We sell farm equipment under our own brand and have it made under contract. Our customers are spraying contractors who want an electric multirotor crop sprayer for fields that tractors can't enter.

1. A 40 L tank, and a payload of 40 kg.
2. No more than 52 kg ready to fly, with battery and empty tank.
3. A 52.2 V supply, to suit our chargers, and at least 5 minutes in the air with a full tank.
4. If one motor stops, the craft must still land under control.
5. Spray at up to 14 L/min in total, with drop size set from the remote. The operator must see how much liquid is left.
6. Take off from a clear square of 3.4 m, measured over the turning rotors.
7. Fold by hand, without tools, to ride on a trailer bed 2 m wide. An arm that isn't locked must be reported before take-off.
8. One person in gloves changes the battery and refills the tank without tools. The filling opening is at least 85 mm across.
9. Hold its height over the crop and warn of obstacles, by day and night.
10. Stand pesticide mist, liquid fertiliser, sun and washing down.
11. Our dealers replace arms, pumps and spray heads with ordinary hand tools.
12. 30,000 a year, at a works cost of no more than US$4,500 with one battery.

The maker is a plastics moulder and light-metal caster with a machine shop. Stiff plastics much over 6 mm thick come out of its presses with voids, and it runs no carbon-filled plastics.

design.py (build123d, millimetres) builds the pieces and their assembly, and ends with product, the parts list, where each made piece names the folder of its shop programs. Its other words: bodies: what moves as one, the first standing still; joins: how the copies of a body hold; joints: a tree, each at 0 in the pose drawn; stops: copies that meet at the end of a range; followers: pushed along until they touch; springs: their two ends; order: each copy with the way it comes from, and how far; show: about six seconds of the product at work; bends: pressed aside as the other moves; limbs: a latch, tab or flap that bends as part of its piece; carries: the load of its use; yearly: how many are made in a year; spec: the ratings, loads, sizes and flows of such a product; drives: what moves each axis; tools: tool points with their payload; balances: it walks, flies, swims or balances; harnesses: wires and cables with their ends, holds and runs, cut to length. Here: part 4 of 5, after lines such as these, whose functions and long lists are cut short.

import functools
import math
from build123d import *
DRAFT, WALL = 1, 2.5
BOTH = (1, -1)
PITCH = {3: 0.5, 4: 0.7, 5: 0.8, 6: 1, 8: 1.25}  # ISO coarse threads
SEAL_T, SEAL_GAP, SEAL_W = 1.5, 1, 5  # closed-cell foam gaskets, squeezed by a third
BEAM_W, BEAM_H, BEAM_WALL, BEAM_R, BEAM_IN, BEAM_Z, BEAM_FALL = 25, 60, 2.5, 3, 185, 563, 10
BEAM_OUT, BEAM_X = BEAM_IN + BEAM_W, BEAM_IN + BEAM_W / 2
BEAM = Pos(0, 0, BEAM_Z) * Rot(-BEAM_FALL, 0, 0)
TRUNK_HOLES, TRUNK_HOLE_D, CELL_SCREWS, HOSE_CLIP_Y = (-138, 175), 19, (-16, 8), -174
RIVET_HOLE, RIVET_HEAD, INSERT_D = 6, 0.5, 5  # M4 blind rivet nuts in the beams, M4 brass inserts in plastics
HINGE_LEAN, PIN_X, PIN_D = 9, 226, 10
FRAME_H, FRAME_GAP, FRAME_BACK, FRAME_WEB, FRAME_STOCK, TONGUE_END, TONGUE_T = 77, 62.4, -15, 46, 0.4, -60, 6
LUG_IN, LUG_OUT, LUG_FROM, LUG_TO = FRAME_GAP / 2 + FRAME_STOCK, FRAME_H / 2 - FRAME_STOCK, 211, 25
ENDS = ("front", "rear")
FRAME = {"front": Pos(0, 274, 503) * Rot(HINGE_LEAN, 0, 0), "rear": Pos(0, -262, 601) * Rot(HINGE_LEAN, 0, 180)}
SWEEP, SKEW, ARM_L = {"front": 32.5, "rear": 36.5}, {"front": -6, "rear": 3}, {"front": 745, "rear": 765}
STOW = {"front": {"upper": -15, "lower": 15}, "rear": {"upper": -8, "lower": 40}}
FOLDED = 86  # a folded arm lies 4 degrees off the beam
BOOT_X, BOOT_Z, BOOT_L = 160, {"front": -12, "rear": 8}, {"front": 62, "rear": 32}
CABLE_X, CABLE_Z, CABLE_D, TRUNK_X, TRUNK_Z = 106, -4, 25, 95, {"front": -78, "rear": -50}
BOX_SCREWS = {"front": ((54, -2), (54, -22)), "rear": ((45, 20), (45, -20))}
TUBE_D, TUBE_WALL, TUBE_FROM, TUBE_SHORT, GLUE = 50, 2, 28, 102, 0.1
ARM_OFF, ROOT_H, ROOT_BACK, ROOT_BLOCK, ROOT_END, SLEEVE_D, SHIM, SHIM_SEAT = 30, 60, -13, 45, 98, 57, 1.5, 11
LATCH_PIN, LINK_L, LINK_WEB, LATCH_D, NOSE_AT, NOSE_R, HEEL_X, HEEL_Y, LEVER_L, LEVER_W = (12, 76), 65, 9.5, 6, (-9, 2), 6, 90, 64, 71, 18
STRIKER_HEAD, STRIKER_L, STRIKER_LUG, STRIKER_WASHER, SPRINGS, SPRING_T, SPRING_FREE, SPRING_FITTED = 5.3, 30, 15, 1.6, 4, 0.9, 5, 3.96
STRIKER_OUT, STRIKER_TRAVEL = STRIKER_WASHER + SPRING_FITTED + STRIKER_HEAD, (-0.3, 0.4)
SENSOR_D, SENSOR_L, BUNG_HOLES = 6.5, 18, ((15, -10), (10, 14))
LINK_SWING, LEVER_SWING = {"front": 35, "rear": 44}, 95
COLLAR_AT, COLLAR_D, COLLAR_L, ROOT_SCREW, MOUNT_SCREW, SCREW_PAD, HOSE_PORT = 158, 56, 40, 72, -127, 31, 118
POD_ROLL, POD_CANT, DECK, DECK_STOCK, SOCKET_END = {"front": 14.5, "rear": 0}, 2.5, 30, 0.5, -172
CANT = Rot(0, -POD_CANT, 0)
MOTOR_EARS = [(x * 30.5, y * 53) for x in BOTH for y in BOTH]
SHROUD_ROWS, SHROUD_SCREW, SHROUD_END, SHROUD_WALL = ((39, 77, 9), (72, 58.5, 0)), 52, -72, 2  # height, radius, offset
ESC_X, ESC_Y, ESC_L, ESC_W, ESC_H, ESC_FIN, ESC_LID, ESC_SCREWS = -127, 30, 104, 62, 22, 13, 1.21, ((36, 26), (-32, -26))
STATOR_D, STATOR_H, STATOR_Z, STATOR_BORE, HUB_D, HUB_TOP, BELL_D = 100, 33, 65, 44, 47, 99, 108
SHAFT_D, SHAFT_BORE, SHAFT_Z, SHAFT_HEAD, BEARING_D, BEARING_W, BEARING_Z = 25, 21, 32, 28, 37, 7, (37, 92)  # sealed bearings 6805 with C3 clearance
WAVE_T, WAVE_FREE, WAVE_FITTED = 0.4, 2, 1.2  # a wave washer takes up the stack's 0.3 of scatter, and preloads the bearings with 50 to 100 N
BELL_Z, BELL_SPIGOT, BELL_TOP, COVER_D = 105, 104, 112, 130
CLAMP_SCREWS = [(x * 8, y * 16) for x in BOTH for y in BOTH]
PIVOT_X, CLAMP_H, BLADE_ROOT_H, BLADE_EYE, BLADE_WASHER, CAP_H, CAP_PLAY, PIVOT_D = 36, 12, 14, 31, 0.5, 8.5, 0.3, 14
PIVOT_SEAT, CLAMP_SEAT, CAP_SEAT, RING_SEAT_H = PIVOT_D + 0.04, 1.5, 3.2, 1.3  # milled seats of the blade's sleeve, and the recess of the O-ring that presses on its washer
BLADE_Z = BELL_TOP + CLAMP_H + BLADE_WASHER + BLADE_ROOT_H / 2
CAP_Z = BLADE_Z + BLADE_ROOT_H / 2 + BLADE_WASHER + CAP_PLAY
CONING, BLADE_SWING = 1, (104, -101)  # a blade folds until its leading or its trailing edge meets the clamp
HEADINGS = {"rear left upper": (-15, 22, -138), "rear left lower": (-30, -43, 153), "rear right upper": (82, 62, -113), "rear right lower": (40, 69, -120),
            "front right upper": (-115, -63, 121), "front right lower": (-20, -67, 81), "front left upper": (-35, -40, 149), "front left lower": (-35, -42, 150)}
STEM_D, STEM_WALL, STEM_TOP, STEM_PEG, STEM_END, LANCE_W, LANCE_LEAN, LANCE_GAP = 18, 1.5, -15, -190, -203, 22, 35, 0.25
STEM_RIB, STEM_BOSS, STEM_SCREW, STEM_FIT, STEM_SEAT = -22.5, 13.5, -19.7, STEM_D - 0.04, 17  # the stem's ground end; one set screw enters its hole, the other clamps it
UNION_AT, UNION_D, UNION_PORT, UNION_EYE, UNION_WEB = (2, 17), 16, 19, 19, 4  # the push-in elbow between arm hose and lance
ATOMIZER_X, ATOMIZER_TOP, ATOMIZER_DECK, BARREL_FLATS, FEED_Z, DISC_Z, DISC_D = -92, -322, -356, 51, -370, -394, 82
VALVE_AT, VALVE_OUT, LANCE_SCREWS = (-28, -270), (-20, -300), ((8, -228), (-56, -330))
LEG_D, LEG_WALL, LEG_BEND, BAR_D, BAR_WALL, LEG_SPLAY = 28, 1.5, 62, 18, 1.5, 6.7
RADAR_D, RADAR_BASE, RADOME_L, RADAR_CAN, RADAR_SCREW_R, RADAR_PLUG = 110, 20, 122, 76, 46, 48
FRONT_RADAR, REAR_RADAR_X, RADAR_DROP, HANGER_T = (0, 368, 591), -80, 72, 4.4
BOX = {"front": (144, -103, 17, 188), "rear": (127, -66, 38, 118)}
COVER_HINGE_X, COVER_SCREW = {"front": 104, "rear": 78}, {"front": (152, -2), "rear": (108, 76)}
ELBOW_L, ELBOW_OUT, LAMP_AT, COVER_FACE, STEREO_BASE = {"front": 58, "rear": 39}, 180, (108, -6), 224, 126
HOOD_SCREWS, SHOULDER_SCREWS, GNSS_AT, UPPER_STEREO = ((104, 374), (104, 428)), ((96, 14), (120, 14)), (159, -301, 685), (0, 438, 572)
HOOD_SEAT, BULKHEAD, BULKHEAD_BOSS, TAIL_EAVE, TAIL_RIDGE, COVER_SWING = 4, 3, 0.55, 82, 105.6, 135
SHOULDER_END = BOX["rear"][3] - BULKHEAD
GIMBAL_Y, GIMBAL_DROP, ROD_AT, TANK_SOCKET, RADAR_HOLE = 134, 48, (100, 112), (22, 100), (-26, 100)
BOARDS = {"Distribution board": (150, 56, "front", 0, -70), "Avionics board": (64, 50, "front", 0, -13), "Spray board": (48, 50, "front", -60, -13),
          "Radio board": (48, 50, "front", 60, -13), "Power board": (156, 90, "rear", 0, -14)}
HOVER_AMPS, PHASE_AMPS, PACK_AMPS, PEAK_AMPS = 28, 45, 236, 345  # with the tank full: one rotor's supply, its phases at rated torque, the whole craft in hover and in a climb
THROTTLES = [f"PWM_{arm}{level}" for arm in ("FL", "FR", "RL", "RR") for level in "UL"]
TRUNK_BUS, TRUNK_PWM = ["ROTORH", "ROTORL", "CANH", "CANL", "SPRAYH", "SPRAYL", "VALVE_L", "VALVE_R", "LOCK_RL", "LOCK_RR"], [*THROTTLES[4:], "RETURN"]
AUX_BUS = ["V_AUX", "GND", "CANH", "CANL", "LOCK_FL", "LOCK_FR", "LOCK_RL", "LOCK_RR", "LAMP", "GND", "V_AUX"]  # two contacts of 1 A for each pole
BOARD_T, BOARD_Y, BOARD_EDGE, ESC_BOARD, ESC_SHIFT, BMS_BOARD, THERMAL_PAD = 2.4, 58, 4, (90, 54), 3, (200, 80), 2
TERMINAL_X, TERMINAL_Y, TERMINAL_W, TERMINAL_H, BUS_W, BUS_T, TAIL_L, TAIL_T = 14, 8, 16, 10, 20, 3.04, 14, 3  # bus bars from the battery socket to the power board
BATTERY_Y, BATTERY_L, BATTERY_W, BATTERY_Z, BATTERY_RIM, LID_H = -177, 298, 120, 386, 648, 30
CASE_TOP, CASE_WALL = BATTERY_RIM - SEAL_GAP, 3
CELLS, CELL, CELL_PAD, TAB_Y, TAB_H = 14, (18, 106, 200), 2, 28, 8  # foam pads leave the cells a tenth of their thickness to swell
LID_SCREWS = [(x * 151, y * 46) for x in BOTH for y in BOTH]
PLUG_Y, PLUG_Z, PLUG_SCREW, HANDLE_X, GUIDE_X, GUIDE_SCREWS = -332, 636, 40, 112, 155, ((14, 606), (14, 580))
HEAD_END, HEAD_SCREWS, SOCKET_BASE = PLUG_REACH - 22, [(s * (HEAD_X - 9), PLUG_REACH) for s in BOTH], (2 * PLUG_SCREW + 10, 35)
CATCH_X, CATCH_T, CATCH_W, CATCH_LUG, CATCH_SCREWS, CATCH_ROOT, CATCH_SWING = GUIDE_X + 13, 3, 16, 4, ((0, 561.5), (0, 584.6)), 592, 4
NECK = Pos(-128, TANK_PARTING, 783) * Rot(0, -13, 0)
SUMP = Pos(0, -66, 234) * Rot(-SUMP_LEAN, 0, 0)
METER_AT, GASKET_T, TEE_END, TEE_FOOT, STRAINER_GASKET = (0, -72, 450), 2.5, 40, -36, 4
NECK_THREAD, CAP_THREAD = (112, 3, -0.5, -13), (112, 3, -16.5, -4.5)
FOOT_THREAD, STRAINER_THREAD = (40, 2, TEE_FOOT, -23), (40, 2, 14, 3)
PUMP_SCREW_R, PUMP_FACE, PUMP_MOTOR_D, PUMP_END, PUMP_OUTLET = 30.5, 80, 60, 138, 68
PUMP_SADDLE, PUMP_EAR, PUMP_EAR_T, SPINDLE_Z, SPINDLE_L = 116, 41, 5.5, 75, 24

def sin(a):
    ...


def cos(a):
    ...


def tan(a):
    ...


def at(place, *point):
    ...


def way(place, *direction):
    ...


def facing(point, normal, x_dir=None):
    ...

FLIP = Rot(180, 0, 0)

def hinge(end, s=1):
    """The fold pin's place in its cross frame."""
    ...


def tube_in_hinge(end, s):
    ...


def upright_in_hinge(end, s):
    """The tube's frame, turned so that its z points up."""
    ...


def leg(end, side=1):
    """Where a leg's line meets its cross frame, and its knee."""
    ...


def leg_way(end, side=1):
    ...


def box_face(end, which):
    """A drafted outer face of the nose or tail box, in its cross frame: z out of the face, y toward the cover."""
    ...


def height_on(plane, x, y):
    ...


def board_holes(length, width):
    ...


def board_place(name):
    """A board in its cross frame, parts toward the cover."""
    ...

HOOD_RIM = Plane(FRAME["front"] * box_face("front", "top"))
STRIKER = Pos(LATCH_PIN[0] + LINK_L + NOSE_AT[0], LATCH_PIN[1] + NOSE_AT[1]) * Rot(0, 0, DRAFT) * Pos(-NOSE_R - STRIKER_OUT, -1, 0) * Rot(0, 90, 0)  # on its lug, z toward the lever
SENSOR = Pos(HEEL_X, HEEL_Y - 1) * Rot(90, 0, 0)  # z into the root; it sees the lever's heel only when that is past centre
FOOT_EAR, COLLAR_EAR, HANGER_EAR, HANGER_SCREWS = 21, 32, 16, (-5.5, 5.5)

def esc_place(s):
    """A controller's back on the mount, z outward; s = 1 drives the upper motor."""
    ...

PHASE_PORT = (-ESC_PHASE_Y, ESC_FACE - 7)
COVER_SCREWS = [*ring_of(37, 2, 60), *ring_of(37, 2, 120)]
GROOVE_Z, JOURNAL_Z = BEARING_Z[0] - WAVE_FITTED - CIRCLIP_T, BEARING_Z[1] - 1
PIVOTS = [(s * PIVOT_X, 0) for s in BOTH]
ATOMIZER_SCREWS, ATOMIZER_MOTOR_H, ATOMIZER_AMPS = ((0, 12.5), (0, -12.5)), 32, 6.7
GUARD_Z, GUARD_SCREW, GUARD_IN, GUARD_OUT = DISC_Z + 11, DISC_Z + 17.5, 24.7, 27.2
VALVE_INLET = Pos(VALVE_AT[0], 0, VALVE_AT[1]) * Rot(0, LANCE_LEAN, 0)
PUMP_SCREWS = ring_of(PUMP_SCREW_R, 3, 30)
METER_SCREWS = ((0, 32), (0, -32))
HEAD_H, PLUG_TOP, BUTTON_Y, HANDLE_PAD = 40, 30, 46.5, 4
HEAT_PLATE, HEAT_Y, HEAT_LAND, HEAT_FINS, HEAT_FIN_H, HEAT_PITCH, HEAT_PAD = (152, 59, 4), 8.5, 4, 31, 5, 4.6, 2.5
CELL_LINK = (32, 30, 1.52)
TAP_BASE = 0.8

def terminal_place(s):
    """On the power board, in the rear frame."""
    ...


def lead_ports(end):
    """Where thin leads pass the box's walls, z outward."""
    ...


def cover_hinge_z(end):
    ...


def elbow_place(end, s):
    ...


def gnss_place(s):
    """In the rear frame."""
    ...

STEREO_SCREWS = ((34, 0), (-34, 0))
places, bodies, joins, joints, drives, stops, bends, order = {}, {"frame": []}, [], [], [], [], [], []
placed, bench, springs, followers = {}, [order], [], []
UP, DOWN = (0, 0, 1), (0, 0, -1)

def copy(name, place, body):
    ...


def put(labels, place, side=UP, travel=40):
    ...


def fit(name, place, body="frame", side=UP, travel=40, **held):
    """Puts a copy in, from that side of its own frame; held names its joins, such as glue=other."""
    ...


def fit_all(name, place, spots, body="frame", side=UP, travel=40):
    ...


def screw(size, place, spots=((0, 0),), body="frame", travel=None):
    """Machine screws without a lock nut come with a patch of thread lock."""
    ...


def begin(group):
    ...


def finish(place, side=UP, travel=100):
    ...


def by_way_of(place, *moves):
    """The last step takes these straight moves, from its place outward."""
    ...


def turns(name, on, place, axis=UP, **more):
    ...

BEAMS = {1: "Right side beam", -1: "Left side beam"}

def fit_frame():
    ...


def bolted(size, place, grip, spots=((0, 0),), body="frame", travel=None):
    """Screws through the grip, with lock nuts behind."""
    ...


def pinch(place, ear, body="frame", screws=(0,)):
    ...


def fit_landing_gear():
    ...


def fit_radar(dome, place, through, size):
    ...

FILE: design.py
def fit_boxes():
    for end, name in zip(ENDS, ("Nose box", "Tail box")):
        frame = FRAME[end]
        box = fit(name, frame, side=(0, 1, 0), travel=60)
        screw("ISO7380 M5x12", frame * facing((0, FRAME_WEB + 3, 0), (0, 1, 0), (-1, 0, 0)), [(s * x, z) for s in BOTH for x, z in BOX_SCREWS[end]])
        for board, row in BOARDS.items():
            if row[2] == end:
                if board == "Power board":
                    begin("power board")
                    plate = fit(board, frame * board_place(board))
                    for s in BOTH:
                        fit("Power terminal", frame * terminal_place(s), solder=plate)
                    finish(frame * board_place(board), travel=140)
                else:
                    fit(board, frame * board_place(board), travel=140)
                screw("TAPPING 2.9x9.5", frame * board_place(board) * Pos(0, 0, BOARD_T), board_holes(*row[:2]))
        for port in lead_ports(end).values():
            fit("Lead grommet", frame * port, travel=10, press=box)
        for s in BOTH:
            for seal, x, z in (("Arm grommet", CABLE_X, CABLE_Z), ("Trunk grommet", TRUNK_X, TRUNK_Z[end])):
                fit(seal, frame * Pos(s * x, FRAME_WEB + 3, z) * Rot(-90, 0, 0), press=box)
            fit(f"{end.title()} boot", frame * Pos(s * BOOT_X, FRAME_WEB, BOOT_Z[end]) * Rot(-90, 0, 0))
            fit(f"{end.title()} cable elbow", frame * elbow_place(end, s))
            by_way_of(frame * elbow_place(end, s), (0, 3, 0), (0, 0, 40))
            bolted("ISO4762 M3x10", frame * elbow_place(end, s) * Pos(0, ELBOW_L[end] - 9, 3), 6, travel=65)
    nose, tail = FRAME["front"], FRAME["rear"]
    under = nose * box_face("front", "bottom")
    for s in BOTH:
        fit("Rod antenna", under * Pos(s * ROD_AT[0], ROD_AT[1], 0))
        fit("Antenna nut", under * Pos(s * ROD_AT[0], ROD_AT[1], -3) * FLIP, travel=8)
    yoke = under * Pos(0, GIMBAL_Y, 0)
    eye = yoke * Pos(0, 0, GIMBAL_DROP) * Rot(HINGE_LEAN - DRAFT, 0, 0)
    gimbal = [copy("Gimbal yoke", yoke, "frame"), copy("Gimbal camera", eye, "camera tilt")]
    put(gimbal, yoke)
    bolted("ISO4762 M3x12", yoke * Pos(0, -30, 4), 7, [(s * 22, 0) for s in BOTH])
    by_way_of(yoke, (0, 0, -8), (0, 110, 0))
    turns("camera tilt", "frame", eye, (1, 0, 0), range=[0, 90])
    drives.append({"joint": "camera tilt", "by": gimbal, "rated": 0.03, "peak": 0.08, "speed": 90})
    lower = yoke * Pos(0, 28, 13) * Rot(-90, 0, 0)
    fit("Stereo camera", lower)
    screw("ISO4762 M3x20", lower, STEREO_SCREWS)
    inserts = fit_all("Short insert", Location(), [(s * x, y, height_on(HOOD_RIM, x, y - INSERT_D / 2)) for s in BOTH for x, y in HOOD_SCREWS], travel=10)
    joins.extend([insert, "Nose box-1", "press"] for insert in inserts)  # inserts are melted in
    begin("hood")
    hood = fit("Nose hood", Location())
    upper = Pos(*UPPER_STEREO) * Rot(-90, 0, 0)
    fit("Stereo camera", upper, glue=hood)  # sealed in, and screwed from behind
    by_way_of(Location(), (0, -8, 0), (0, 0, -60))
    fit_radar("Front radome", Pos(*FRONT_RADAR), WALL, "TAPPING 3.5x9.5")
    finish(Location())
    screw("ISO7380 M4x10", Location(), [(s * x, y, height_on(HOOD_RIM, x, y) + HOOD_SEAT) for s in BOTH for x, y in HOOD_SCREWS])
    panel = tail * box_face("rear", "bottom") * Pos(*TANK_SOCKET)
    fit("Tank socket", panel)
    fit("Socket nut", panel * Pos(0, 0, -3) * FLIP, travel=10)
    fit("Socket gasket", Pos(0, PLUG_Y, PLUG_Z - SEAL_GAP), glue="Tail box-1")
    begin("battery socket")
    socket = copy("Battery socket", Pos(0, PLUG_Y, PLUG_Z), "frame")
    tails = [copy("Socket tail", Pos(s * TERMINAL_X, PLUG_Y, PLUG_Z), "frame") for s in BOTH]
    put([socket, *tails], Location())
    lugs = [tail * terminal_place(s) * Pos(0, 0, TERMINAL_H) for s in BOTH]
    for lug, pole in zip(lugs, tails):
        fit("Bus bar", lug, side=(0, -0.3, 1), weld=pole)  # cold, ultrasonic welds
    finish(Location())
    by_way_of(Location(), (0, -2.9, 18), (0, 0, 60))
    for lug in lugs:
        fit("Washer M6", lug * Pos(0, 0, BUS_T), travel=10)
        screw("ISO7380 M6x12", lug * Pos(0, 0, BUS_T + 1.6))
    bolted("ISO4762 M3x12", Pos(0, PLUG_Y, PLUG_Z + 3) * Rot(0, 0, 90), 7.2, [(0, s * PLUG_SCREW) for s in BOTH])
    by_way_of(Location(), (0, 0, -6), (0, -70, 0))


def close_boxes():
    tail = FRAME["rear"]
    for s, name in ((1, "Left shoulder"), (-1, "Right shoulder")):
        begin(name.lower())
        shoulder = fit(name, tail)
        fit("Short insert", tail * Pos(s * COVER_SCREW["rear"][0], SHOULDER_END - BULKHEAD_BOSS, COVER_SCREW["rear"][1]) * Rot(-90, 0, 0), travel=10, press=shoulder)
        finish(tail)
        by_way_of(tail, (0, -1, 1), (0, 0, 70))
        screw("ISO7380 M4x10", tail * Pos(0, 0, 42), [(s * x, y) for x, y in SHOULDER_SCREWS])
        fit("GNSS antenna", tail * gnss_place(s), glue=shoulder)  # sealed on, and screwed from below
    for end, name in zip(ENDS, ("Nose", "Tail")):
        frame, rim, door, (x, z) = FRAME[end], BOX[end][3], f"{name.lower()} cover", COVER_SCREW[end]
        seats = [frame * Pos(s * x, rim, z) * Rot(-90, 0, 0) for s in BOTH]
        for seat in seats if end == "front" else ():
            fit("Long insert", seat, travel=10, press="Nose box-1")
        fit(f"{name} gasket", frame * facing((0, rim, 0), (0, 1, 0), (-1, 0, 0)), glue=f"{name} box-1")
        cover = fit(f"{name} cover", frame, door, (0, 1, 0))
        for s in BOTH:
            fit("Cover pin", frame * facing((s * (COVER_HINGE_X[end] - 20), rim, cover_hinge_z(end)), (s, 0, 0)), door, travel=45, press=cover)
            if end == "front":
                fit("Head lamp", frame * Pos(s * LAMP_AT[0], COVER_FACE - 0.5, LAMP_AT[1]) * Rot(-90, 0, 0), door, glue=cover)  # sealed in, and screwed from behind
        undone = {f"{door} screw {k}": 360 * 20 for k in "ab"}
        for (body, out), seat in zip(undone.items(), seats):
            lock, = screw("ISO7380 M4x12", seat * Pos(0, 0, 4), body=body)
            turns(body, "frame", seat, type="screw", pitch=PITCH[4], range=[0, out], comes_out=True)
        turns(door, "frame", frame * Pos(0, rim, cover_hinge_z(end)), (-1, 0, 0), range=[0, COVER_SWING], after=undone, holds_by=[lock, cover])
        stops.append({"joint": door, "at": COVER_SWING, "between": [cover, f"{name} box-1"]})


def heading(place, angle):
    """The turn about the place's z that points its x to that compass angle."""
    normal = way(place, 0, 0, 1)
    local = way(place.inverse(), cos(angle), sin(angle), -(normal.X * cos(angle) + normal.Y * sin(angle)) / normal.Z)
    return math.degrees(math.atan2(local.Y, local.X))


def wrapped(angle):
    return (angle + 180) % 360 - 180


def fit_motor(arm, name, place):
    rotor, spin = f"{name} rotor", place * Rot(0, 0, heading(place, HEADINGS[name][0]))
    begin(f"{name} motor")
    base = fit("Motor base", place, arm)
    foot, head = ([copy("Bearing outer ring", place * Pos(0, 0, z), arm), copy("Bearing inner ring", place * Pos(0, 0, z), rotor)] for z in BEARING_Z)
    put(foot, place, DOWN, 20)
    stator = fit("Motor stator", place, arm, travel=45, glue=base)
    begin(f"{name} bell")
    bell = fit("Motor bell", spin, rotor)
    magnets = fit("Motor rotor", spin, rotor, DOWN, 10, press=bell, glue=bell)
    shaft = fit("Motor shaft", spin, rotor, travel=85, press=bell)
    put(head, place, DOWN, 70)
    joins.extend([[foot[0], base, "press"], [head[0], base, "glue"], [head[1], shaft, "press"]])
    finish(place, travel=80)
    fit("Wave washer", spin * Pos(0, 0, BEARING_Z[0] - WAVE_FITTED), rotor, DOWN, 10)
    fit("Circlip", spin * Pos(0, 0, GROOVE_Z), rotor, DOWN, 10)
    finish(place, travel=30)
    screw("ISO4762 M5x12", place * Pos(0, 0, DECK + 5), MOTOR_EARS, arm)
    turns(rotor, arm, place)
    drives.append({"joint": rotor, "by": [stator, magnets], "rated": 9, "peak": 15, "speed": 15000})  # 0.2 N m a phase ampere; 2500 rpm bare, 2050 with the blades at peak torque
    return stator


def fit_propeller(name, place, hand, lance, aside):
    """Gives the settings that lay both blades back along the arm, so many degrees aside."""
    rotor, turn = f"{name} rotor", heading(place, HEADINGS[name][0])
    spin = place * Rot(0, 0, turn)
    fit("Motor cover", spin * Pos(0, 0, BELL_TOP), rotor)
    screw("ISO7380 M3x6", spin * Pos(0, 0, BELL_TOP), COVER_SCREWS, rotor)
    fit("Blade clamp", spin * Pos(0, 0, BELL_TOP), rotor)
    screw("ISO4762 M4x12", spin * Pos(0, 0, BELL_TOP + 4), CLAMP_SCREWS, rotor)
    stowed = {rotor: round(wrapped(90 + aside - turn))}
    fit_all("Blade sleeve", spin * Pos(0, 0, BELL_TOP + CLAMP_H - CLAMP_SEAT), PIVOTS, rotor)
    washers = fit_all("Blade washer", spin * Pos(0, 0, BELL_TOP + CLAMP_H), PIVOTS, rotor)
    for k, s in enumerate(BOTH):
        lag, body = round(wrapped(heading(place, HEADINGS[name][1 + k]) - turn - 180 * k)), f"{name} blade {'ab'[k]}"
        pivot = spin * Pos(s * PIVOT_X, 0, BLADE_Z) * Rot(0, 0, 180 * k + lag)
        lower = name.endswith("lower")
        spar, wing = (copy(f"{'CCW' if hand > 0 else 'CW'} {shot}", pivot * FLIP if lower else pivot, body) for shot in ("spar", "blade"))
        begin(body)
        put([spar], pivot)
        put([wing], pivot)
        finish(pivot, UP, 40)
        joins.append([wing, spar, "overmould"])
        turns(body, rotor, pivot, range=sorted((-hand if lower else hand) * swing - lag for swing in BLADE_SWING), holds_by=[washers[k], spar])
        stowed[body] = s * 84 - lag
    fit_all("Blade washer", spin * Pos(0, 0, CAP_Z - CAP_PLAY - BLADE_WASHER), PIVOTS, rotor)
    fit_all("Blade ring", spin * Pos(0, 0, CAP_Z + (RING_SEAT_H - CAP_PLAY) / 2), PIVOTS, rotor)  # squeezed by a fifth: some 170 N, or 0.3 N m of friction
    fit("Open clamp cap" if lance else "Clamp cap", spin * Pos(0, 0, CAP_Z), rotor)
    screw("ISO7380 M8x35", spin * Pos(0, 0, CAP_Z + CAP_H), PIVOTS, rotor)
    return stowed


def fit_lance(arm, name, motor):
    head, spinner = motor * Pos(ATOMIZER_X, 0, 0), f"{name} atomizer"
    begin(f"{name} lance")
    stem = fit("Lance stem", motor, arm)
    half = fit("Lance half b", motor, arm, (0, -1, 0), clamp=stem)
    fit("Spray valve", motor, arm, (0, 1, 0))
    begin(spinner)
    barrel = fit("Atomizer barrel", head, arm)
    unit = [copy("Atomizer motor", head * Pos(0, 0, ATOMIZER_DECK), arm), copy("Atomizer shaft", head * Pos(0, 0, ATOMIZER_DECK), spinner)]
    put(unit, head, travel=75)
    screw("ISO4762 M3x8", head * Pos(0, 0, ATOMIZER_DECK - 3) * FLIP, ATOMIZER_SCREWS, arm)
    barb = fit("Hose barb", head * Pos(25, 0, FEED_Z) * Rot(0, 90, 0), arm, travel=15, weld=barrel)
    fit("Atomizer guard", head, arm, DOWN, 25)
    for s in BOTH:
        screw("TAPPING 2.2x9.5", head * facing((0, s * GUARD_OUT, GUARD_SCREW), (0, s, 0)), body=arm)
    fit("Atomizer disc", head * Pos(0, 0, DISC_Z), spinner, DOWN, 25)
    fit("Lock nut M3", head * Pos(0, 0, DISC_Z) * FLIP, spinner, travel=8)
    finish(motor, (0, 1, 0), 50)
    other = fit("Lance half a", motor, arm, (0, 1, 0), clamp=stem)
    screw("TAPPING 3.5x32", motor * Pos(0, LANCE_W, 0) * Rot(-90, 0, 0), [(x, -z) for x, z in LANCE_SCREWS], arm)
    hose = fit("Feed hose", motor, arm, (1, 0, -1), press=barb)
    fit("Wire clip", motor * Pos(VALVE_OUT[0], 0, VALVE_OUT[1] - 7), arm, (1, 0, 0), clamp=hose)
    fit("Wire clip", head * Pos(32, 0, FEED_Z) * Rot(0, 90, 0) * Rot(0, 0, 90), arm, (1, 0, 0), clamp=hose)
    collar = fit("Lance collar", motor * Pos(0, 0, -150), arm, travel=165)
    finish(motor, DOWN, 135)
    for y in (STEM_BOSS, -STEM_FIT / 2 - 6):
        fit("Set screw", motor * facing((0, y, STEM_SCREW), (0, y, 0)), arm, travel=50)
    union = motor * Pos(UNION_AT[0], 0, UNION_AT[1])
    fit("Hose union", union, arm, (0, 1, 0), 75)
    screw("ISO7380 M4x10", union * Pos(UNION_EYE, UNION_WEB + 3, 0) * Rot(-90, 0, 0), body=arm)
    joins.extend([collar, h, "press"] for h in (half, other))
    turns(spinner, arm, head)
    # 0.021 N m an ampere. Rated torque holds full speed, and drops of 50 microns, up to 2.3 L/min; at 8 L/min it holds 6000 rpm, for drops of 170 microns
    drives.append({"joint": spinner, "by": unit, "rated": 0.14, "peak": 0.25, "speed": 125000})


ARMS = {"front right": ("front", 1, 1), "front left": ("front", -1, -1), "rear left": ("rear", 1, 1), "rear right": ("rear", -1, -1)}  # frame, its end, hand of the upper rotor
arm_parts, stowed, unlatched, before_folding = {}, {}, {}, {}


def fit_arm(name):
    end, s, hand = ARMS[name]
    arm, pin = f"{name} arm", FRAME[end] * hinge(end, s)
    along = pin * tube_in_hinge(end, s)
    upright = pin * upright_in_hinge(end, s)
    pod = upright * Pos(ARM_L[end], 0, 0) * Rot(-s * POD_ROLL[end], 0, 0)
    parts = arm_parts[name] = {"pin": pin, "upright": upright, "pod": pod, "number": len(arm_parts) + 1}
    begin(arm)
    root = fit(f"{name.capitalize()} root", along, arm)
    tube = parts["tube"] = fit("Rear tube" if end == "rear" else f"{name.capitalize()} tube", upright, arm, (1, 0, 0), 80, glue=root)
    screw("ISO7380 M5x8", upright * Pos(ROOT_SCREW, 0, SCREW_PAD), body=arm)
    fit("Arm sensor", pin * SENSOR, arm, DOWN, 25, glue=root)
    fit("Washer M8", pin * STRIKER, arm, travel=10)
    stack, bolt = fit("Latch spring", pin * STRIKER * Pos(0, 0, STRIKER_WASHER), arm, travel=10), f"{name} striker"
    striker = fit("Latch striker", pin * STRIKER * Pos(0, 0, STRIKER_OUT - STRIKER_HEAD), bolt, travel=STRIKER_L + 1)
    fit("Lock nut M8", pin * STRIKER * Pos(0, 0, 0.28 - STRIKER_LUG) * FLIP, bolt, travel=16)  # keeps the springs tight while the latch is open
    tip = at(upright.inverse() * pin, LATCH_PIN[0] + LINK_L + LEVER_L, LATCH_PIN[1], 0)
    ring = upright * facing((COLLAR_AT, 0, 0), (1, 0, 0), (0, tip.Z, -tip.Y))
    collar = fit("Arm collar", ring, arm, travel=540, clamp=tube)
    pinch(ring, COLLAR_EAR, arm)
    fit("Tube bung", pod * facing((-TUBE_SHORT, 0, 0), (1, 0, 0), (0, 1, 0)), arm, press=tube)
    mount = parts["mount"] = fit("Motor mount", pod, arm, (1, 0, 0), 80, glue=tube)
    screw("ISO7380 M5x8", pod * Pos(MOUNT_SCREW, 0, SCREW_PAD), body=arm)
    levels = {"upper": (1, pod * CANT), "lower": (-1, pod * CANT * FLIP)}
    for level, (e, motor) in levels.items():
        back = pod * esc_place(e)
        begin(f"{name} {level} controller")
        case = fit("Controller case", back * Pos(0, 0, ESC_LID), arm)
        floor = back * Pos(ESC_SHIFT, 0, ESC_LID + ESC_H - WALL) * FLIP
        sheet = fit("Thermal pad", floor, arm, glue=case)
        board = fit("Controller board", floor * Pos(0, 0, THERMAL_PAD), arm, glue=sheet)
        fit("Arm lamp lens", back * Pos(-45, 0, ESC_LID + ESC_H), arm, glue=case)
        fit("Controller lid", back, arm, DOWN, glue=case)
        seal = fit("Controller seal", back * facing((ESC_L / 2, 0, ESC_LID), (1, 0, 0), (0, 1, 0)), arm, travel=10, glue=case)
        finish(back)
        screw("ISO7380 M4x30", back * Pos(0, 0, ESC_LID + ESC_H), ESC_SCREWS, arm)
        parts[level] = (board, seal, fit_motor(arm, f"{name} {level}", motor))
    stowed[name] = {}
    for level, (e, motor) in levels.items():
        stowed[name] |= fit_propeller(f"{name} {level}", motor, hand * e, end == "rear" and e < 0, s * STOW[end][level])
    if end == "rear":
        fit_lance(arm, name.split()[1], pod * CANT)
    for _, motor in levels.values():
        fit("Pod shroud", motor, arm, (0, 1, 0), 80)
        screw("ISO7380 M4x8", motor * Pos(0, HUB_D / 2 + 0.2 + WALL, 0) * Rot(-90, 0, 0), [(0, e * SHROUD_SCREW) for e in BOTH], arm)
    finish(pin, (1, 0, 0), 80)
    fit_all("Fold shim", pin, [(0, 0, ROOT_H / 2), (0, 0, -ROOT_H / 2 - SHIM)])
    by_way_of(pin, (0, -14, 0), (12, -14, 0))
    fit("Fold pin", pin * Rot(90 - 90 * s, 0, 0) * Pos(0, 0, LUG_OUT), travel=85)
    below_pin = pin * Rot(90 + 90 * s, 0, 0) * Pos(0, 0, LUG_OUT)
    fit("Washer M6", below_pin, travel=10)
    screw("ISO7380 M6x12", below_pin * Pos(0, 0, 1.6))
    link, lever = pin * Pos(*LATCH_PIN), pin * Pos(LATCH_PIN[0] + LINK_L, LATCH_PIN[1])
    begin(f"{name} latch")
    strap = fit("Latch link", link, f"{name} link")
    handle = fit("Latch lever", lever, f"{name} lever", (1, 0, 0))
    fit("Lever pin", lever * Pos(0, 0, -14), f"{name} link", press=strap)
    bends.append([collar, handle])
    finish(pin)
    by_way_of(pin, (5.3, 11, 0), (10, 10, 0), (36, 25, 0))
    fit("Latch pin", link * Pos(0, 0, -37.5), side=(0, 0, s), travel=80, press=f"{end.title()} frame-1")
    turns(f"{name} link", "frame", link, range=[0, LINK_SWING[end]], after={f"{name} lever": 70}, holds_by="hand")
    turns(f"{name} lever", f"{name} link", lever, range=[0, LEVER_SWING], holds_by=[handle, striker])
    unlatched[name] = {f"{name} lever": 70, f"{name} link": 20}
    turns(arm, "frame", pin, DOWN, range=[0, SWEEP[end] + FOLDED], after=before_folding.setdefault(name, {}), holds_by=[handle, striker])
    turns(bolt, arm, pin * STRIKER, type="slide", range=list(STRIKER_TRAVEL))
    springs.append({"copy": stack, "from": [arm, list(placed[stack].position)], "to": [bolt, list(placed[striker].position)]})
    followers.append({"joint": bolt, "between": [striker, handle], "toward": 1})
    cradle = min((c for c in placed if c.startswith("Arm cradle")), key=lambda c: (placed[c].position - pin.position).length)
    stops.extend([{"joint": arm, "at": 0, "between": [root, f"{end.title()} frame-1"]}, {"joint": arm, "at": SWEEP[end] + FOLDED, "between": [collar, cradle]}])


def pump_place(s):
    """z outward from the sump tee, y toward the tank."""
    return SUMP * facing((0, 0, 0), (s, 0, 0), (0, s, 0))


def outlet_turn(s):
    return Rot(0, 0, s * 120)


METER = Pos(*METER_AT) * Rot(90, 0, 0)


def fit_tank():
    begin("tank")
    tank = fit("Tank", NECK)
    joins.extend([tank, cell, "rests"] for cell in ("Right tank seat-1", "Left tank seat-1", "Front load cell-1"))
    fit("Neck ring", NECK, weld=tank)
    fit("Sump tee", SUMP, side=DOWN, weld=tank)
    drain = SUMP * Pos(0, 0, TEE_FOOT - 0.8 * STRAINER_GASKET)
    begin("strainer")
    gasket = fit("Strainer gasket", drain, "strainer", press=fit("Strainer cap", drain, "strainer"))
    fit("Strainer", drain, "strainer", press=gasket)
    finish(drain, DOWN, 95)
    turns("strainer", "frame", drain, DOWN, type="screw", pitch=FOOT_THREAD[1], range=[0, 1980], comes_out=True)
    fit("Flowmeter pad", METER, weld=tank)
    fit("Flowmeter", METER * Pos(0, 0, 10))
    screw("TAPPING 3.5x9.5", METER * Pos(0, 0, 10 + WALL), METER_SCREWS)
    for s, side in ((1, "right"), (-1, "left")):
        place, pump = pump_place(s), f"{side} pump"
        saddle = fit("Pump saddle", place * Pos(0, 0, PUMP_SADDLE), side=(0, -1, 0), weld=tank)
        fit("Union seal", place * Pos(0, 0, TEE_END + 1.2))
        fit("Union nut", place)
        begin(pump)
        turned = place * outlet_turn(s)
        fit("Pump can", turned)
        fit("Pump spindle", place * Pos(0, 0, SPINDLE_Z), side=DOWN)
        begin(f"{side} impeller")
        impeller = fit("Impeller", place, pump)
        fit("Impeller magnet", place * Pos(0, 0, 84.5), pump, weld=impeller)
        finish(place, DOWN)
        fit("Washer M3", place * Pos(0, 0, SPINDLE_Z) * FLIP)
        screw("TAPPING 2.9x32", place * Pos(0, 0, SPINDLE_Z - 0.5) * FLIP)
        fit("Pump seal", place * Pos(0, 0, PUMP_FACE - 0.8), side=DOWN)
        casing = fit("Pump casing", turned, side=DOWN)
        unit = [copy("Pump motor", place, "frame"), copy("Pump rotor", place, pump)]
        put(unit, place)
        screw("ISO4762 M3x12", place * Pos(0, 0, PUMP_FACE - 4) * Rot(0, 180, 0), PUMP_SCREWS)
        fit("Hose elbow", turned * facing((0, 26.5, PUMP_OUTLET), (0, 1, 0), (2 * s, 0, -1)), weld=casing)
        finish(place)
        by_way_of(place, (0, 0, 16.5), (0, -60, 0))
        fit("Pump strap", place * Pos(0, 0, PUMP_SADDLE), side=(0, -1, 0), clamp=unit[0])
        joins.append([saddle, unit[0], "clamp"])
        bolted("ISO4762 M4x16", place * Pos(0, -PUMP_EAR_T, PUMP_SADDLE) * Rot(90, 0, 0), 2 * PUMP_EAR_T, [(e * PUMP_EAR, 0) for e in BOTH])
        turns(pump, "frame", place)
        drives.append({"joint": pump, "by": unit, "rated": 0.15, "peak": 0.3, "speed": 54000})
    for s in BOTH:
        fit("Pump cover", pump_place(s) * Pos(0, 0, PUMP_END))
        screw("ISO4762 M3x8", pump_place(s) * Pos(0, -14, PUMP_END + 3))
    finish(Location())
    by_way_of(Location(), (0, 0, 260), (0, 25, 0), (0, 0, 260))
    begin("cap")
    cap = fit("Tank cap", NECK * Pos(0, 0, WALL + 0.8 * GASKET_T), "cap")  # squeezes the gasket by a fifth
    fit("Cap gasket", NECK * Pos(0, 0, WALL), "cap", DOWN, press=cap)
    fit("Vent valve", placed[cap], "cap", DOWN, snap=cap)
    finish(NECK, travel=30)
    joints.append({"name": "cap", "type": "screw", "on": "frame", "moves": "cap", "at": list(NECK.position), "axis": list(way(NECK, *UP)), "pitch": CAP_THREAD[1], "range": [0, 1440], "comes_out": True})


PACK = Pos(0, BATTERY_Y, 0)
CELL_TOP = BATTERY_Z + CASE_WALL + CELL[2] + TAB_H
cell_links, tap_fuses = [], []


def cell_x(k):
    return (k - (CELLS - 1) / 2) * (CELL[0] + CELL_PAD)


def fit_battery():
    begin("battery")
    case = fit("Battery case", PACK, "battery")
    taper = (CASE_TOP - BATTERY_Z) * tan(0.55)
    for k, (x, y) in enumerate(((1, 1), (-1, 1), (-1, -1), (1, -1))):
        fit("Battery foot", PACK * Pos(x * (BATTERY_L / 2 - taper), y * (BATTERY_W / 2 - taper), BATTERY_Z) * Rot(0, 0, 90 * k), "battery", DOWN, glue=case)
    begin("cell stack")
    cells = []
    for k in range(CELLS):
        if k:
            fit("Cell pad", PACK * Pos(cell_x(k - 0.5), 0, BATTERY_Z + CASE_WALL), "battery", (1, 0, 0), glue=cells[-1])
        cells.append(fit("Cell", PACK * Pos(cell_x(k), 0, BATTERY_Z + CASE_WALL) * Rot(0, 0, 180 * k), "battery", ((-1) ** k, 0, 0), glue=case))  # bedded in adhesive foam
    for k in range(CELLS - 1):
        cell_links.append(fit("Pack fuse" if k == CELLS // 2 - 1 else "Cell link", PACK * Pos(cell_x(k + 0.5), TAB_Y * (-1) ** k, CELL_TOP), "battery", weld=cells[k]))
        joins.append([cell_links[-1], cells[k + 1], "weld"])  # cold, ultrasonic welds on the tabs
        tap_fuses.append(fit("Tap fuse", placed[cell_links[-1]] * Pos(0, -12 * (-1) ** k, CELL_LINK[2]), "battery", travel=10, solder=cell_links[-1]))
    finish(PACK, travel=270)
    fit("Thermistor", PACK * Pos(cell_x(5), 0, CELL_TOP - TAB_H), "battery", glue=cells[5])
    fit("Battery gasket", PACK * Pos(0, 0, CASE_TOP), "battery", glue=case)
    rim = PACK * Pos(0, 0, BATTERY_RIM)
    begin("battery lid")
    lid = fit("Battery lid", rim, "battery")
    plate = fit("Heat plate", rim * Pos(0, HEAT_Y, LID_H - WALL - HEAT_PLATE[2]), "battery", DOWN, glue=lid)  # on a bead of sealant all round
    fit("Heat pad", placed[plate] * FLIP, "battery", glue=plate)
    fit("Battery handle", rim * Pos(0, 0, LID_H), "battery")
    screw("TAPPING 4.2x13", rim * Pos(0, 0, LID_H - HANDLE_PAD) * FLIP, [(s * HANDLE_X, 0) for s in BOTH], "battery")
    fit("Power button", rim * Pos(0, BUTTON_Y, LID_H), "battery")
    fit("Button nut", rim * Pos(0, BUTTON_Y, LID_H - WALL) * FLIP, "battery", travel=12)
    fit("Battery board", rim * Pos(0, 0, LID_H - 9) * FLIP, "battery")
    screw("TAPPING 2.9x9.5", rim * Pos(0, 0, LID_H - 9 - BOARD_T) * FLIP, board_holes(*BMS_BOARD), "battery")
    fit("Battery plug", Pos(0, PLUG_Y, PLUG_Z), "battery", DOWN)
    screw("TAPPING 3.5x9.5", Pos(0, PLUG_Y, BATTERY_RIM + PLUG_TOP - WALL) * FLIP, [(s * PLUG_SCREW, 0) for s in BOTH], "battery")
    finish(rim)
    screw("TAPPING 3.5x13", rim * Pos(0, 0, 3), LID_SCREWS + HEAD_SCREWS, "battery")
    finish(PACK, travel=400)
    joints.append({"name": "battery", "type": "slide", "on": "frame", "moves": "battery", "at": list(rim.position), "axis": list(UP), "range": [0, 280], "comes_out": True,
                   "after": {"battery catch": CATCH_SWING}, "holds_by": "hand"})
    stops.append({"joint": "battery", "at": 0, "between": [case, "Battery guide-1"]})


fit_frame()
fit_landing_gear()
fit_boxes()
for arm_name in ARMS:
    fit_arm(arm_name)
for flank in ("left", "right"):  # the front arm folds first, the rear arm over it
    fore, aft = f"front {flank}", f"rear {flank}"
    before_folding[fore] |= stowed[fore] | stowed[aft] | unlatched[fore]
    before_folding[aft] |= before_folding[fore] | {f"{fore} arm": SWEEP["front"] + FOLDED} | unlatched[aft]
fit_tank()
close_boxes()
fit_battery()

# ---------------------------------------------------------------- wiring
# VBAT  52.2 V from 14 cells, fused at 400 A, switched in the plus lead by the battery board; 236 A in hover, and the flight controller holds the sum to 345 A.
#       Blade connector and bus bars, then the power board; two trunks in the beams carry half of it to the distribution board.
#       Each rotor motor: its controller, fed by a pair with an XT90 at each end (28 A; 77 A for seconds, on a few rotors at a time); sensorless, so no encoder and no brake.
#       Its commands come in a screened cable: the rotors' own CAN bus at 500 kbit/s, and an isolated PWM line in reserve. As on such craft, no fuse can stop a single rotor.
#       Pumps (6 A, tank harness) and atomizers (6.7 A each, arm and lance harnesses) have a fuse of 10 A each, and drivers of their own on the spray board's bus.
# +12V  from converters of 1 A that bear 100 V; where one feeds several branches (V_...), each has a self-resetting fuse.
#       Power board: one for the rear radar; one for GNSS antennas, valves (switched by the spray board), flowmeter and rear arm sensors.
#       Distribution board: one for the front radar; one for cameras and gimbal (V_AUX); one for lamps, spray board and front arm sensors;
#       and one for flight controller and radio alone, with V_AUX in reserve (the gimbal is then parked).
# +3V3  made on each board; the spray board's feeds the three load cells.
# Boards are varnished against spray
# Stop: by radio, or by the battery's button, which opens the pack's switch.
harnesses = []
CAN, SPRAY = ["CANH", "CANL"], ["SPRAYH", "SPRAYL"]
COLOURS = ["yellow", "green", "blue", "white", "orange", "violet", "grey", "brown", "pink", "white-blue", "white-green", "white-orange"]
HUB = {"front": "Distribution board-1", "rear": "Power board-1"}
CUTS = {"front phases": [48, 68], "front arm": [820, 45, 130, 150, 115, 135, 200, 115, 135], "front sensor": [95, 315], "rear phases": [48, 68], "rear hose": [270, 825, 86],
        "rear arm": [915, 45, 135, 130, 115, 135, 135, 115, 135, 100, 140], "rear sensor": [95, 265], "rear lance": [110, 220, 130, 32], "rear lance hose": [256],
        "trunk": [130, 130, 770, 115, 120, 125], "avionics": [35], "flight": [35], "spray module": [60], "radio": [34], "front radar": [115], "hood stereo": [125],
        "chin stereo": [220], "gimbal": [110], "antenna 1": [310], "lamp 1": [290], "load cell 1": [165, 550], "antenna 2": [115], "lamp 2": [290], "load cell 2": [165, 380],
        "load cell 3": [110, 300], "battery bus": [60], "GNSS 1": [160], "GNSS 2": [160], "rear radar": [175, 200, 265], "tank socket": [35], "pump hose 1": [185],
        "pump hose 2": [185], "tank": [355, 75, 270, 270], "pack plus": [175], "pack minus": [175], "pack out": [116], "pack return": [116], "pack bus": [120],
        "pack button": [38], "cell taps 1": [135, 120, 120, 130, 160, 200, 240], "cell taps 2": [125, 120, 125, 150, 180, 220], "thermistor": [115]}


def plug(board, ref, **more):
    return {"board": board, "ref": ref, "keyed": "label", **more}


def lead(label, point, out, by="lead", row=None, frame=None, **more):
    """An end on a bought unit, given in the unit's own frame."""
    frame = frame or placed[label]
    return {"on": label, "by": by, "at": list(at(frame, *point)), "out": list(way(frame, *out)), **({"row": list(way(frame, *row))} if row else {}), **more}


def hold(frame, point, along, **how):
    return {**how, "at": list(at(frame, *point)), "along": list(way(frame, *along))}


def sealed(label, **more):
    return hold(placed[label], (0, 0, 0), UP, by=label, **more)


def via(frame, *points, s=1):
    return [list(at(frame, s * x, y, z)) for x, y, z in points]


def colour(net, k):
    return "black" if net.endswith(("GND", "PACK_N")) else "red" if net[0] == "+" or net[:2] in ("VB", "V_") or net == f"CELL{CELLS}" else COLOURS[k]


def wires(nets, a, b, size="AWG26 PTFE", amps=0.2, first=1, onto=1):
    return [[net, f"{a}.{first + k}", f"{b}.{onto + k}", f"{size} {colour(net, first + k - 1)}", amps] for k, net in enumerate(nets)]


def screened(nets, a, b, d, first=1, onto=1, amps=0.05):
    return {"kind": f"{(len(nets) + 1) // 2}x2x0.08 screened twisted pair cable", "d": d, "from": a, "to": b,
            "cores": [[net, str(first + k), str(onto + k), COLOURS[k], amps] for k, net in enumerate(nets)]}


def bus(branch):
    return [f"V_{branch}", "GND", *CAN]


def pattern(name):
    """Left and right, upper and lower harnesses are cut alike."""
    return " ".join(word for word in name.split() if word not in ("left", "right", "upper", "lower"))


def harness(name, after, ends, runs, holds=None, **content):
    """Each stretch between two ends or holds takes its free length from CUTS."""
    lengths, laid = iter(CUTS.get(pattern(name), ())), []
    for run in runs:
        run = run if isinstance(run, dict) else {"via": run}
        laid.append(run | {"via": [part for stop in run["via"][:-1] for part in ([stop, next(lengths, 0)] if isinstance(stop, str) else [stop])] + run["via"][-1:]})
    harnesses.append({"name": name, "after": after, "ends": ends, "holds": holds or {}, "runs": laid, **content})


def simple(name, after, a, way_there, b, nets, holds=None, cover=None, **size):
    harness(name, after, {"a": a, "b": b}, [{"via": ["a", *way_there, "b"]} | ({"cover": cover} if cover else {})], holds, wires=wires(nets, "a", "b", **size))


def hose(name, after, a, way_there, b, holds=None):
    harness(name, after, {"a": a, "b": b}, [["a", *way_there, "b"]], holds, cables=[{"kind": "white PU hose 10x7", "d": 10, "from": "a", "to": "b"}])


def through_boot(end, s):
    top, z = FRAME_WEB + BOOT_L[end], BOOT_Z[end]
    return via(FRAME[end], (BOOT_X, FRAME_WEB - 8, z), (BOOT_X, top + 3, z), (BOX[end][0] + 1, top + 15, z), (BOX[end][0] - 10, top + 16, z), s=s)


def lance_leads(side, a, disc, valve, valve_pin, bus_pin):
    return (wires([f"V_DISC{side}", "GND"], a, disc, "AWG18 PTFE", ATOMIZER_AMPS) + wires([f"V_VALVE{side}", f"VALVE_{side}"], a, valve, "AWG28 PTFE", 0.35, 3, valve_pin),
            [screened(SPRAY, a, disc, 2.2, 5, bus_pin)])


def lance_plug(name, s, mates, **more):
    """One half of the pair in the pod at which the lance parts from its arm."""
    parts = arm_parts[name]
    return lead(parts["mount"], (37, 0, -8), (0, s, 0), "Micro-Fit 2x3", UP, parts["pod"] * CANT, mates=mates, amps=8.5, after=f"Hose union-{parts['number'] - 2}", **more)

def wire_lance(name):
    """Leads and hose are laid into the open lance, and joined to the arm's in the pod."""
    (_, s, _), parts, right = ARMS[name], arm_parts[name], name.endswith("right")
    pod, motor, number = parts["pod"], parts["pod"] * CANT, parts["number"] - 2
    valve, union, clip, bung = f"Spray valve-{number}", f"Hose union-{number}", f"Hose clip-{2 - right}", f"Tube bung-{parts['number']}"
    ends = {"plug": lance_plug(name, 1, f"{name} arm.lance", fitted_in_place=True), "disc": lead(f"Atomizer motor-{number}", (8, 0, ATOMIZER_MOTOR_H), UP),
            "valve": lead(valve, (VALVE_AT[0], 12, VALVE_AT[1] + 15), UP, "JST PH 2")}
    runs = [{"via": ["plug", *via(motor, (35, 24, -8), (17, 38, -3), (-1, 25, 3), (-5.3, 7, 0)), "stem", *via(motor, (-5.3, 0, -200)), "fork"], "cover": "shrink"},
            ["fork", *via(motor, (-48, 0, -256), (-78, 0, -304)), "disc"], ["fork", "valve"]]
    holds = {"stem": hold(motor, (-5.2, 0, -20), UP, by="glue", on=f"Lance stem-{number}"), "fork": hold(motor, (-16, 6, -226), (-1, 0, -1))}
    single, cables = lance_leads("LR"[right], "plug", "disc", "valve", 1, 3)
    harness(f"{name} lance", f"@{name.split()[1]} atomizer", ends, runs, holds, wires=single, cables=cables)
    hose(f"{name} lance hose", valve, lead(union, (0, 0, -UNION_PORT), DOWN, "fitting", after=union), via(motor, (2, 0, -30), (2, 0, -200)), lead(valve, (0, 0, 20), UP, "fitting", frame=motor * VALVE_INLET))
    hose(f"{name} hose", bung, lead("Flowmeter-1", (-s * 40, 10, 21), (-s, 0, 0), "fitting", after="@tank"),
         [*via(Location(), (140, -106, 462), (196, -96, 500), (210, -116, 542), s=-s), "clip", *via(FRAME["rear"], (PIN_X - 4, -30, -72), s=s),
          *via(parts["upright"], (40, 0, -66), (HOSE_PORT, 0, -24), (200, 0, 10)), "bung", *via(pod, (-50, 0, 15))], lead(union, (-UNION_PORT, 0, 0), (-1, 0, 0), "fitting", after=union),
         {"clip": hold(placed[clip], (13, 0, 7), (0, 1, 0), by=clip, after="@tank"), "bung": in_bung(bung, 1)})


def in_bung(label, k):
    return hold(placed[label], (0, BUNG_HOLES[k][1], -1.5), UP, by=label)


def wire_arm(name):
    (end, s, _), parts = ARMS[name], arm_parts[name]
    frame, pod, upright, number, right = FRAME[end], parts["pod"], parts["upright"], parts["number"], name.endswith("right")
    root, hung, flank = f"{name.capitalize()} root-1", f"Fold pin-{number}", "LR"[right]
    ends = {"signal": plug(HUB[end], f"J{8 + right}", after=hung)}
    holds = {"seal": sealed(f"Arm grommet-{number}", after=hung), "bung": in_bung(f"Tube bung-{number}", 0), "pod": hold(pod, (-60, 0, -12), (1, 0, 0))}
    arch = {"front": {"signal": (72, 96, -22), "upper": (82, 122, -26), "lower": (68, 142, -38)}, "rear": {"signal": (70, 102, -18), "upper": (78, 118, 6), "lower": (78, 120, -8)}}[end]
    runs = [{"via": ["seal", *via(frame, (118, 18, -4), (150, 2, -2), s=s), *via(parts["pin"], (-30, ARM_OFF, 0), (-5, ARM_OFF, 0), (HEEL_X, ARM_OFF - 2, s * 8)), *via(upright, (150, s * 13, 4), (330, -s * 12, -6)), "bung", "pod"],
             "cover": "braid"}, ["signal", *via(frame, arch["signal"], s=s), "seal"]]
    single, cables = [], []
    for level, e in (("upper", 1), ("lower", -1)):
        (board, seal, stator), side = parts[level], pod * Rot(90 - 90 * e, 0, 0)
        ends |= {f"{level}_plug": plug(HUB[end], f"J{5 - e + right}", after=hung, fitted_in_place=True, keyed=f"{level} motor's colour"),
                 f"{level}_power": plug(board, "J1", fitted_in_place=True), f"{level}_bus": plug(board, "J3")}
        runs += [[f"{level}_plug", *via(frame, arch[level], s=s), "seal"], ["pod", *via(side, (-34, -8, -10 * e), (-20, -25, -10), (-36, -41, -13)), f"{level}_power"],
                 ["pod", *via(side, (-34, -11, 2 - 4 * e), (-16, -29, 10), (-36, -47, 15)), f"{level}_bus"]]
        single += wires(["GND", "VBAT"], f"{level}_plug", f"{level}_power", "AWG10 silicone", HOVER_AMPS)
        cables.append(screened(["ROTORH", "ROTORL", f"PWM_{end[0].upper()}{flank}{level[0].upper()}>PWM", "RETURN"], "signal", f"{level}_bus", 3, 3 - 2 * e))
        simple(f"{name} {level} phases", board, plug(board, "J2", out=list(way(placed[board], 1, 0, 0.6))), ["seal", *via(side, (-58, -37, 10), (-50, -30, 38))],
               lead(stator, (-34, -20, STATOR_Z - 4), (-0.5, -0.3, -1), "bullet", (1, -1.67, 0), amps=80, mm2=6, after=f"@{name} {level} motor"), "UVW",
               {"seal": hold(placed[seal], (*PHASE_PORT, -0.4), UP, by=seal, after=seal)}, size="AWG10 silicone", amps=PHASE_AMPS)
    if end == "rear":
        ends |= {"spray": plug(HUB[end], f"J{18 + right}", after=hung, amps=8.5), "lance": lance_plug(name, -1, f"{name} lance.plug")}
        runs += [["spray", *via(frame, (80, 92, -10), s=s), "seal"], ["pod", *via(pod * CANT, (-30, -1, -17), (-8, -16, -16), (17, -38, -11), (35, -24, -8)), "lance"]]
        for old, new in zip((single, cables), lance_leads(flank, "spray", "lance", "lance", 3, 5)):
            old += new
        wire_lance(name)
    harness(f"{name} arm", parts["mount"], ends, runs, holds, wires=single, cables=cables)
    simple(f"{name} sensor", f"Arm sensor-{number}", lead(f"Arm sensor-{number}", (0, 0, SENSOR_L), UP),
           [*via(parts["pin"], (HEEL_X - 14, ARM_OFF + 2, -s * 6)), "tape", *via(parts["pin"], (-14, ARM_OFF - 10, -s * 13), (-34, ARM_OFF - 2, -s * 11)), *through_boot(end, s)],
           plug(HUB[end], f"J{10 + right}", after=hung), [f"V_LOCK{flank}", "GND", f"LOCK_{end[0].upper()}{flank}"],
           {"tape": hold(placed[root], (12, -15.5, -s * 15.5), (-1, 0, 0), by="tape", on=root)}, "shrink", size="AWG28 PTFE", amps=0.01)


def before_leg(side, down, off):
    """A point so far down a rear leg, and so far in front of its middle."""
    along = leg_way("rear", side)
    return leg("rear", side)[0] + along * down - along.cross(Vector(1, 0, 0)).normalized() * off


def wire_trunk(s):
    name, right = "right trunk" if s > 0 else "left trunk", s > 0
    ends = {end: plug(HUB[end], f"J{2 + right}", out=list(way(FRAME[end], 0, 1, 0)), amps=76, mm2=16) for end in ENDS}
    holds = {"nose": sealed(f"Trunk grommet-{2 - right}"), "tail": sealed(f"Trunk grommet-{3 + right}"),
             "leg": hold(Location(), before_leg(s, 70, 21), (1, 0, 0), by="tape", on=f"{name.split()[0].title()} skid-1")}
    (rear, front), low = TRUNK_HOLES, -BEAM_H / 2
    inside = via(BEAM, (BEAM_X, front + 12, low - 22), (BEAM_X, front, low), (BEAM_X, front - 40, 6), (BEAM_X, 90, 8), (BEAM_X, 10, -6), (BEAM_X, -60, 6), (BEAM_X, rear + 36, 6), (BEAM_X, rear, low), (BEAM_X - 2, rear - 12, low - 22), s=s)
    runs = [["front", *via(FRAME["front"], (78, 120, -78), s=s), "nose"], ["rear", *via(FRAME["rear"], (78, 120, -46), s=-s), "tail"],
            {"via": ["nose", *via(Location(), (108, 290, 428), (165, 228, 446), s=s), *inside, *via(Location(), (192, -180, 514), (188, -236, 508), s=s), "leg", *via(Location(), (108, -274, 534), s=s), "tail"], "cover": "braid"}]
    ref, nets, d = ("J20", TRUNK_PWM, 3.5) if right else ("J14", TRUNK_BUS, 4)
    ends |= {f"{end}_bus": plug(HUB[end], ref, fitted_in_place=True) for end in ENDS}
    runs += [["front_bus", *via(FRAME["front"], (42, 92, -94), (78, 92, -92), s=s), "nose"], ["rear_bus", *via(FRAME["rear"], (44, 92, -55), (78, 92, -58), s=-s), "tail"]]
    harness(name, "Trunk grommet-4", ends, runs, holds, wires=wires(["GND", "VBAT"], "rear", "front", "AWG6 silicone", 2 * HOVER_AMPS),
            cables=[screened(nets, "rear_bus", "front_bus", d, amps=0.05 if right else 0.35)])


def wire_nose():
    nose, hub, under = FRAME["front"], HUB["front"], FRAME["front"] * box_face("front", "bottom")
    flight, spray, radio, video, last = "Avionics board-1", "Spray board-1", "Radio board-1", ["VIDEO_P", "VIDEO_N"], "@hood"
    simple("avionics", last, plug(hub, "J16"), via(nose, (-5, 80, -41)), plug(flight, "J1"), AUX_BUS, amps=0.6)
    simple("flight", last, plug(hub, "J17"), via(nose, (14, 80, -41)), plug(flight, "J6"), ["V_FLIGHT", "RETURN>GND", "ROTORH", "ROTORL", *THROTTLES], amps=0.5)
    simple("spray module", last, plug(hub, "J1"), via(nose, (-37, 86, -40)), plug(spray, "J1"), [*bus("SPRAY>+12V"), *SPRAY, "VALVE_L", "VALVE_R"], amps=0.7)
    simple("radio", last, plug(flight, "J2"), via(nose, (34, 80, -8)), plug(radio, "J1"), ["+12V", "GND", "LINK_TX", "LINK_RX", *video])
    simple("front radar", last, lead("Radar scanner-2", (0, 0, -RADAR_PLUG), DOWN), via(nose, (0, 99, 12), (14, 98, -34)), plug(hub, "J15"), bus("RADAR"), cover="twisted", amps=1)
    simple("hood stereo", last, lead("Stereo camera-2", (0, 0, -12), DOWN), [[0, 414, 562], [0, 415, 540], *via(nose, (-14, 110, 2))], plug(flight, "J5"), bus("HOOD"), cover="twisted")
    port = via(under, (0, GIMBAL_Y - 50, 1), (0, GIMBAL_Y - 48, -14))
    simple("chin stereo", last, lead("Stereo camera-1", (52, 0, -12), DOWN), [*via(under, (42, GIMBAL_Y - 40, 8), (10, GIMBAL_Y - 52, 8)), *port], plug(flight, "J4"), bus("CHIN"), cover="shrink")
    simple("gimbal", last, lead("Gimbal yoke-1", (0, -32, 4), (0, -1, 1)), port, plug(flight, "J3"), [*bus("GIMBAL"), *video], cover="twisted", amps=0.35)
    for k, s in enumerate(BOTH):
        harness(f"antenna {k + 1}", last, {"a": lead(f"Rod antenna-{k + 1}", (0, 0, -6), DOWN), "b": plug(radio, f"J{2 + k}", exit=list(way(nose, 0, 0.5, s)))},
                [["a", *via(nose, *([(-100, 140, -62), (0, 160, -20), (76, 84, 6)] if s > 0 else [(112, 104, -60), (88, 74, -36)])), "b"]], cables=[{"kind": "coax", "d": 1.13, "from": "a", "to": "b"}])
        simple(f"lamp {k + 1}", "@cap", lead(f"Head lamp-{k + 1}", (0, 0, -12), DOWN), via(nose, (120, 170, -50), (70, 160, -92), (52, 110, -96), s=s), plug(hub, f"J{13 - k}"), [f"V_LAMP{'RL'[k]}", "LAMP_LOW"], amps=0.45)
        simple(f"load cell {k + 1}", last, lead(f"Side load cell-{k + 1}", (0, 14, 3), (0, 1, 0)),
               ["tape", *via(BEAM, (BEAM_X - 4, 190, BEAM_H / 2 + 4), (BEAM_IN - 4, 212, BEAM_H / 2 + 3), s=s), *via(nose, (176, -40, 52), (168, -16, 16), s=s), *through_boot("front", s), *via(nose, (60, 150, 6) if s > 0 else (-100, 104, 8))], plug(spray, f"J{2 + k}"),
               ["+3V3", "GND", f"CELL{k + 1}_P", f"CELL{k + 1}_N"], {"tape": hold(BEAM, (s * BEAM_X, 170, BEAM_H / 2 + 1.2), (0, 1, 0), by="tape", on=f"{BEAMS[s]}-1")}, "shrink", size="AWG28 PTFE", amps=0.01)
    simple("load cell 3", last, lead("Front load cell-1", (-14, FRAME_BACK - 4, 20), (-1, 0, 0)), ["tape", *via(nose, (-150, 18, 16)), *through_boot("front", -1), *via(nose, (-104, 100, -30))], plug(spray, "J4"),
           ["+3V3", "GND", "CELL3_P", "CELL3_N"], {"tape": hold(nose, (-100, -6, 30), (1, 0, 0), by="tape", on="Front frame-1")}, "shrink", size="AWG28 PTFE", amps=0.01)


def wire_tail():
    tail, hub, under = FRAME["rear"], HUB["rear"], FRAME["rear"] * box_face("rear", "bottom")
    simple("battery bus", "@battery socket", lead("Battery socket-1", (TERMINAL_X, -8, 0), DOWN), [[22, -347, 616]], plug(hub, "J17"), CAN, cover="twisted")
    for k, s in enumerate(BOTH):
        simple(f"GNSS {k + 1}", f"GNSS antenna-{k + 1}", lead(f"GNSS antenna-{k + 1}", (0, 0, -8), DOWN), via(tail, (140, 58, 54), (102, 74, 52), (95, 75, 36), (76, 80, 27), s=s), plug(hub, f"J{12 + k}"), bus(f"GNSS{'LR'[k]}"), cover="twisted")
    ties = {name: hold(Location(), before_leg(-1, far, LEG_D / 2 + 2.3), leg_way("rear", -1), tie="Left skid-1") for name, far in (("low", 300), ("high", 110))}
    simple("rear radar", "Tank socket-1", lead("Radar scanner-1", (0, 0, -RADAR_PLUG), DOWN),
           [[-165, -385, 180], "low", "high", list(before_leg(-1, 88, 20) + Vector(18, 0, 0)), [-120, -300, 500], [-70, -330, 470], *via(under, (*RADAR_HOLE, 8), (*RADAR_HOLE, -4))], plug(hub, "J15", fitted_in_place=True), bus("RADAR"), ties, "sleeve", size="AWG24", amps=1)


def wire_tank():
    nets = ["V_PUMP", "GND", "V_METER", *SPRAY]
    simple("tank socket", "Tank socket-1", lead("Tank socket-1", (0, 0, -12), DOWN), [], plug(HUB["rear"], "J16"), nets, size="AWG20 silicone", amps=6)
    ends = {"plug": lead("Tank socket-1", (0, 0, 12), UP, "M12 power 5", after="@tank"), "meter": lead("Flowmeter-1", (0, -26, 8), (0, -1, 0.3))}
    runs = [{"via": ["plug", [20, -300, 400], [10, -200, 340], [0, -100, 325], "tank"], "cover": "sleeve"}, ["tank", "meter"]]
    content = wires(nets[2:], "plug", "meter", "AWG22 PTFE", 0.1, 3, 2) + wires(["GND"], "pump0", "meter", "AWG22 PTFE", 0.1, 2)
    for k, s in enumerate(BOTH):
        ends[f"pump{k}"] = lead(f"Pump motor-{k + 1}", (0, 20, PUMP_END), (0, 0.6, 1))
        runs.append({"via": ["tank", [s * 36, -80, 382], [s * 70, -104, 350], *via(pump_place(s), (-s * 36, 38, 126), (-s * 8, 38, 130), (0, 34, 146)), f"pump{k}"], "cover": "sleeve"})
        content += wires(nets[:2], "plug", f"pump{k}", "AWG20 silicone", 3) + wires(nets[3:], ("meter", "pump0")[k], f"pump{k}", "AWG22 PTFE", 0.05, 3, 3)
        hose(f"pump hose {k + 1}", "Pump cover-2", lead(f"Hose elbow-{k + 1}", (16, 0, 21), (1, 0, 0), "fitting"), [], lead("Flowmeter-1", (s * 14, -34, 14), (0, -1, 0), "fitting"))
    harness("tank", "Pump strap-2", ends, runs, {"tank": hold(Location(), (0, METER_AT[1] - 3.2, 358), UP, by="tape", on="Tank-1")}, wires=content)


def wire_battery():
    board, last, heavy = "Battery board-1", tap_fuses[-1], {"size": "AWG2 silicone", "amps": PACK_AMPS / 2}
    for name, k, ref, net, s in (("plus", CELLS - 1, "J1", f"CELL{CELLS}", 1), ("minus", 0, "J2", "GND", -1)):
        simple(f"pack {name}", last, lead(f"Cell-{k + 1}", (cell_x(k), -TAB_Y, CELL_TOP), (0, 1, 0.6), "weld", (1, 0, 0), PACK), via(PACK, (108, 22, 630), (86, -6, 634), s=s), plug(board, ref), [net, net], **heavy)
    for name, ref, net, s in (("out", "J9", "VBAT", 1), ("return", "J3", "PACK_N", -1)):
        simple(f"pack {name}", "Battery plug-1", plug(board, ref, out=[0, -0.9, -0.45]), [], lead("Battery plug-1", (s * TERMINAL_X, 12, 27), (0, 1, 0), row=(1, 0, 0)), [net, net], **heavy)
    simple("pack bus", "Battery plug-1", plug(board, "J6"), via(PACK, (34, -60, 656)), lead("Battery plug-1", (30, 12, 27), (0, 1, 0)), CAN, cover="twisted")
    simple("pack button", "Battery plug-1", plug(board, "J7"), via(PACK, (0, 38, 650)), lead("Power button-1", (0, 0, -9), DOWN), ["BUTTON", "GND"], amps=0.01)
    for ref, first in (("J5", 0), ("J4", 1)):
        links = range(first, CELLS - 1, 2)
        ends = {f"link{k}": lead(tap_fuses[k], (0, 0, TAP_BASE), UP, "solder") for k in links}
        harness(f"cell taps {first + 1}", last, ends | {"plug": plug(board, ref)}, [["plug", name] for name in ends],
                wires=[row for pin, k in enumerate(links, 1) for row in wires([f"CELL{k + 1}"], "plug", f"link{k}", amps=0.05, first=pin)])
    simple("thermistor", last, plug(board, "J8"), [], lead("Thermistor-1", (0, 0, 3), UP), ["NTC", "GND"], amps=0.01)


for arm_name in ARMS:
    wire_arm(arm_name)
for trunk_side in BOTH:
    wire_trunk(trunk_side)
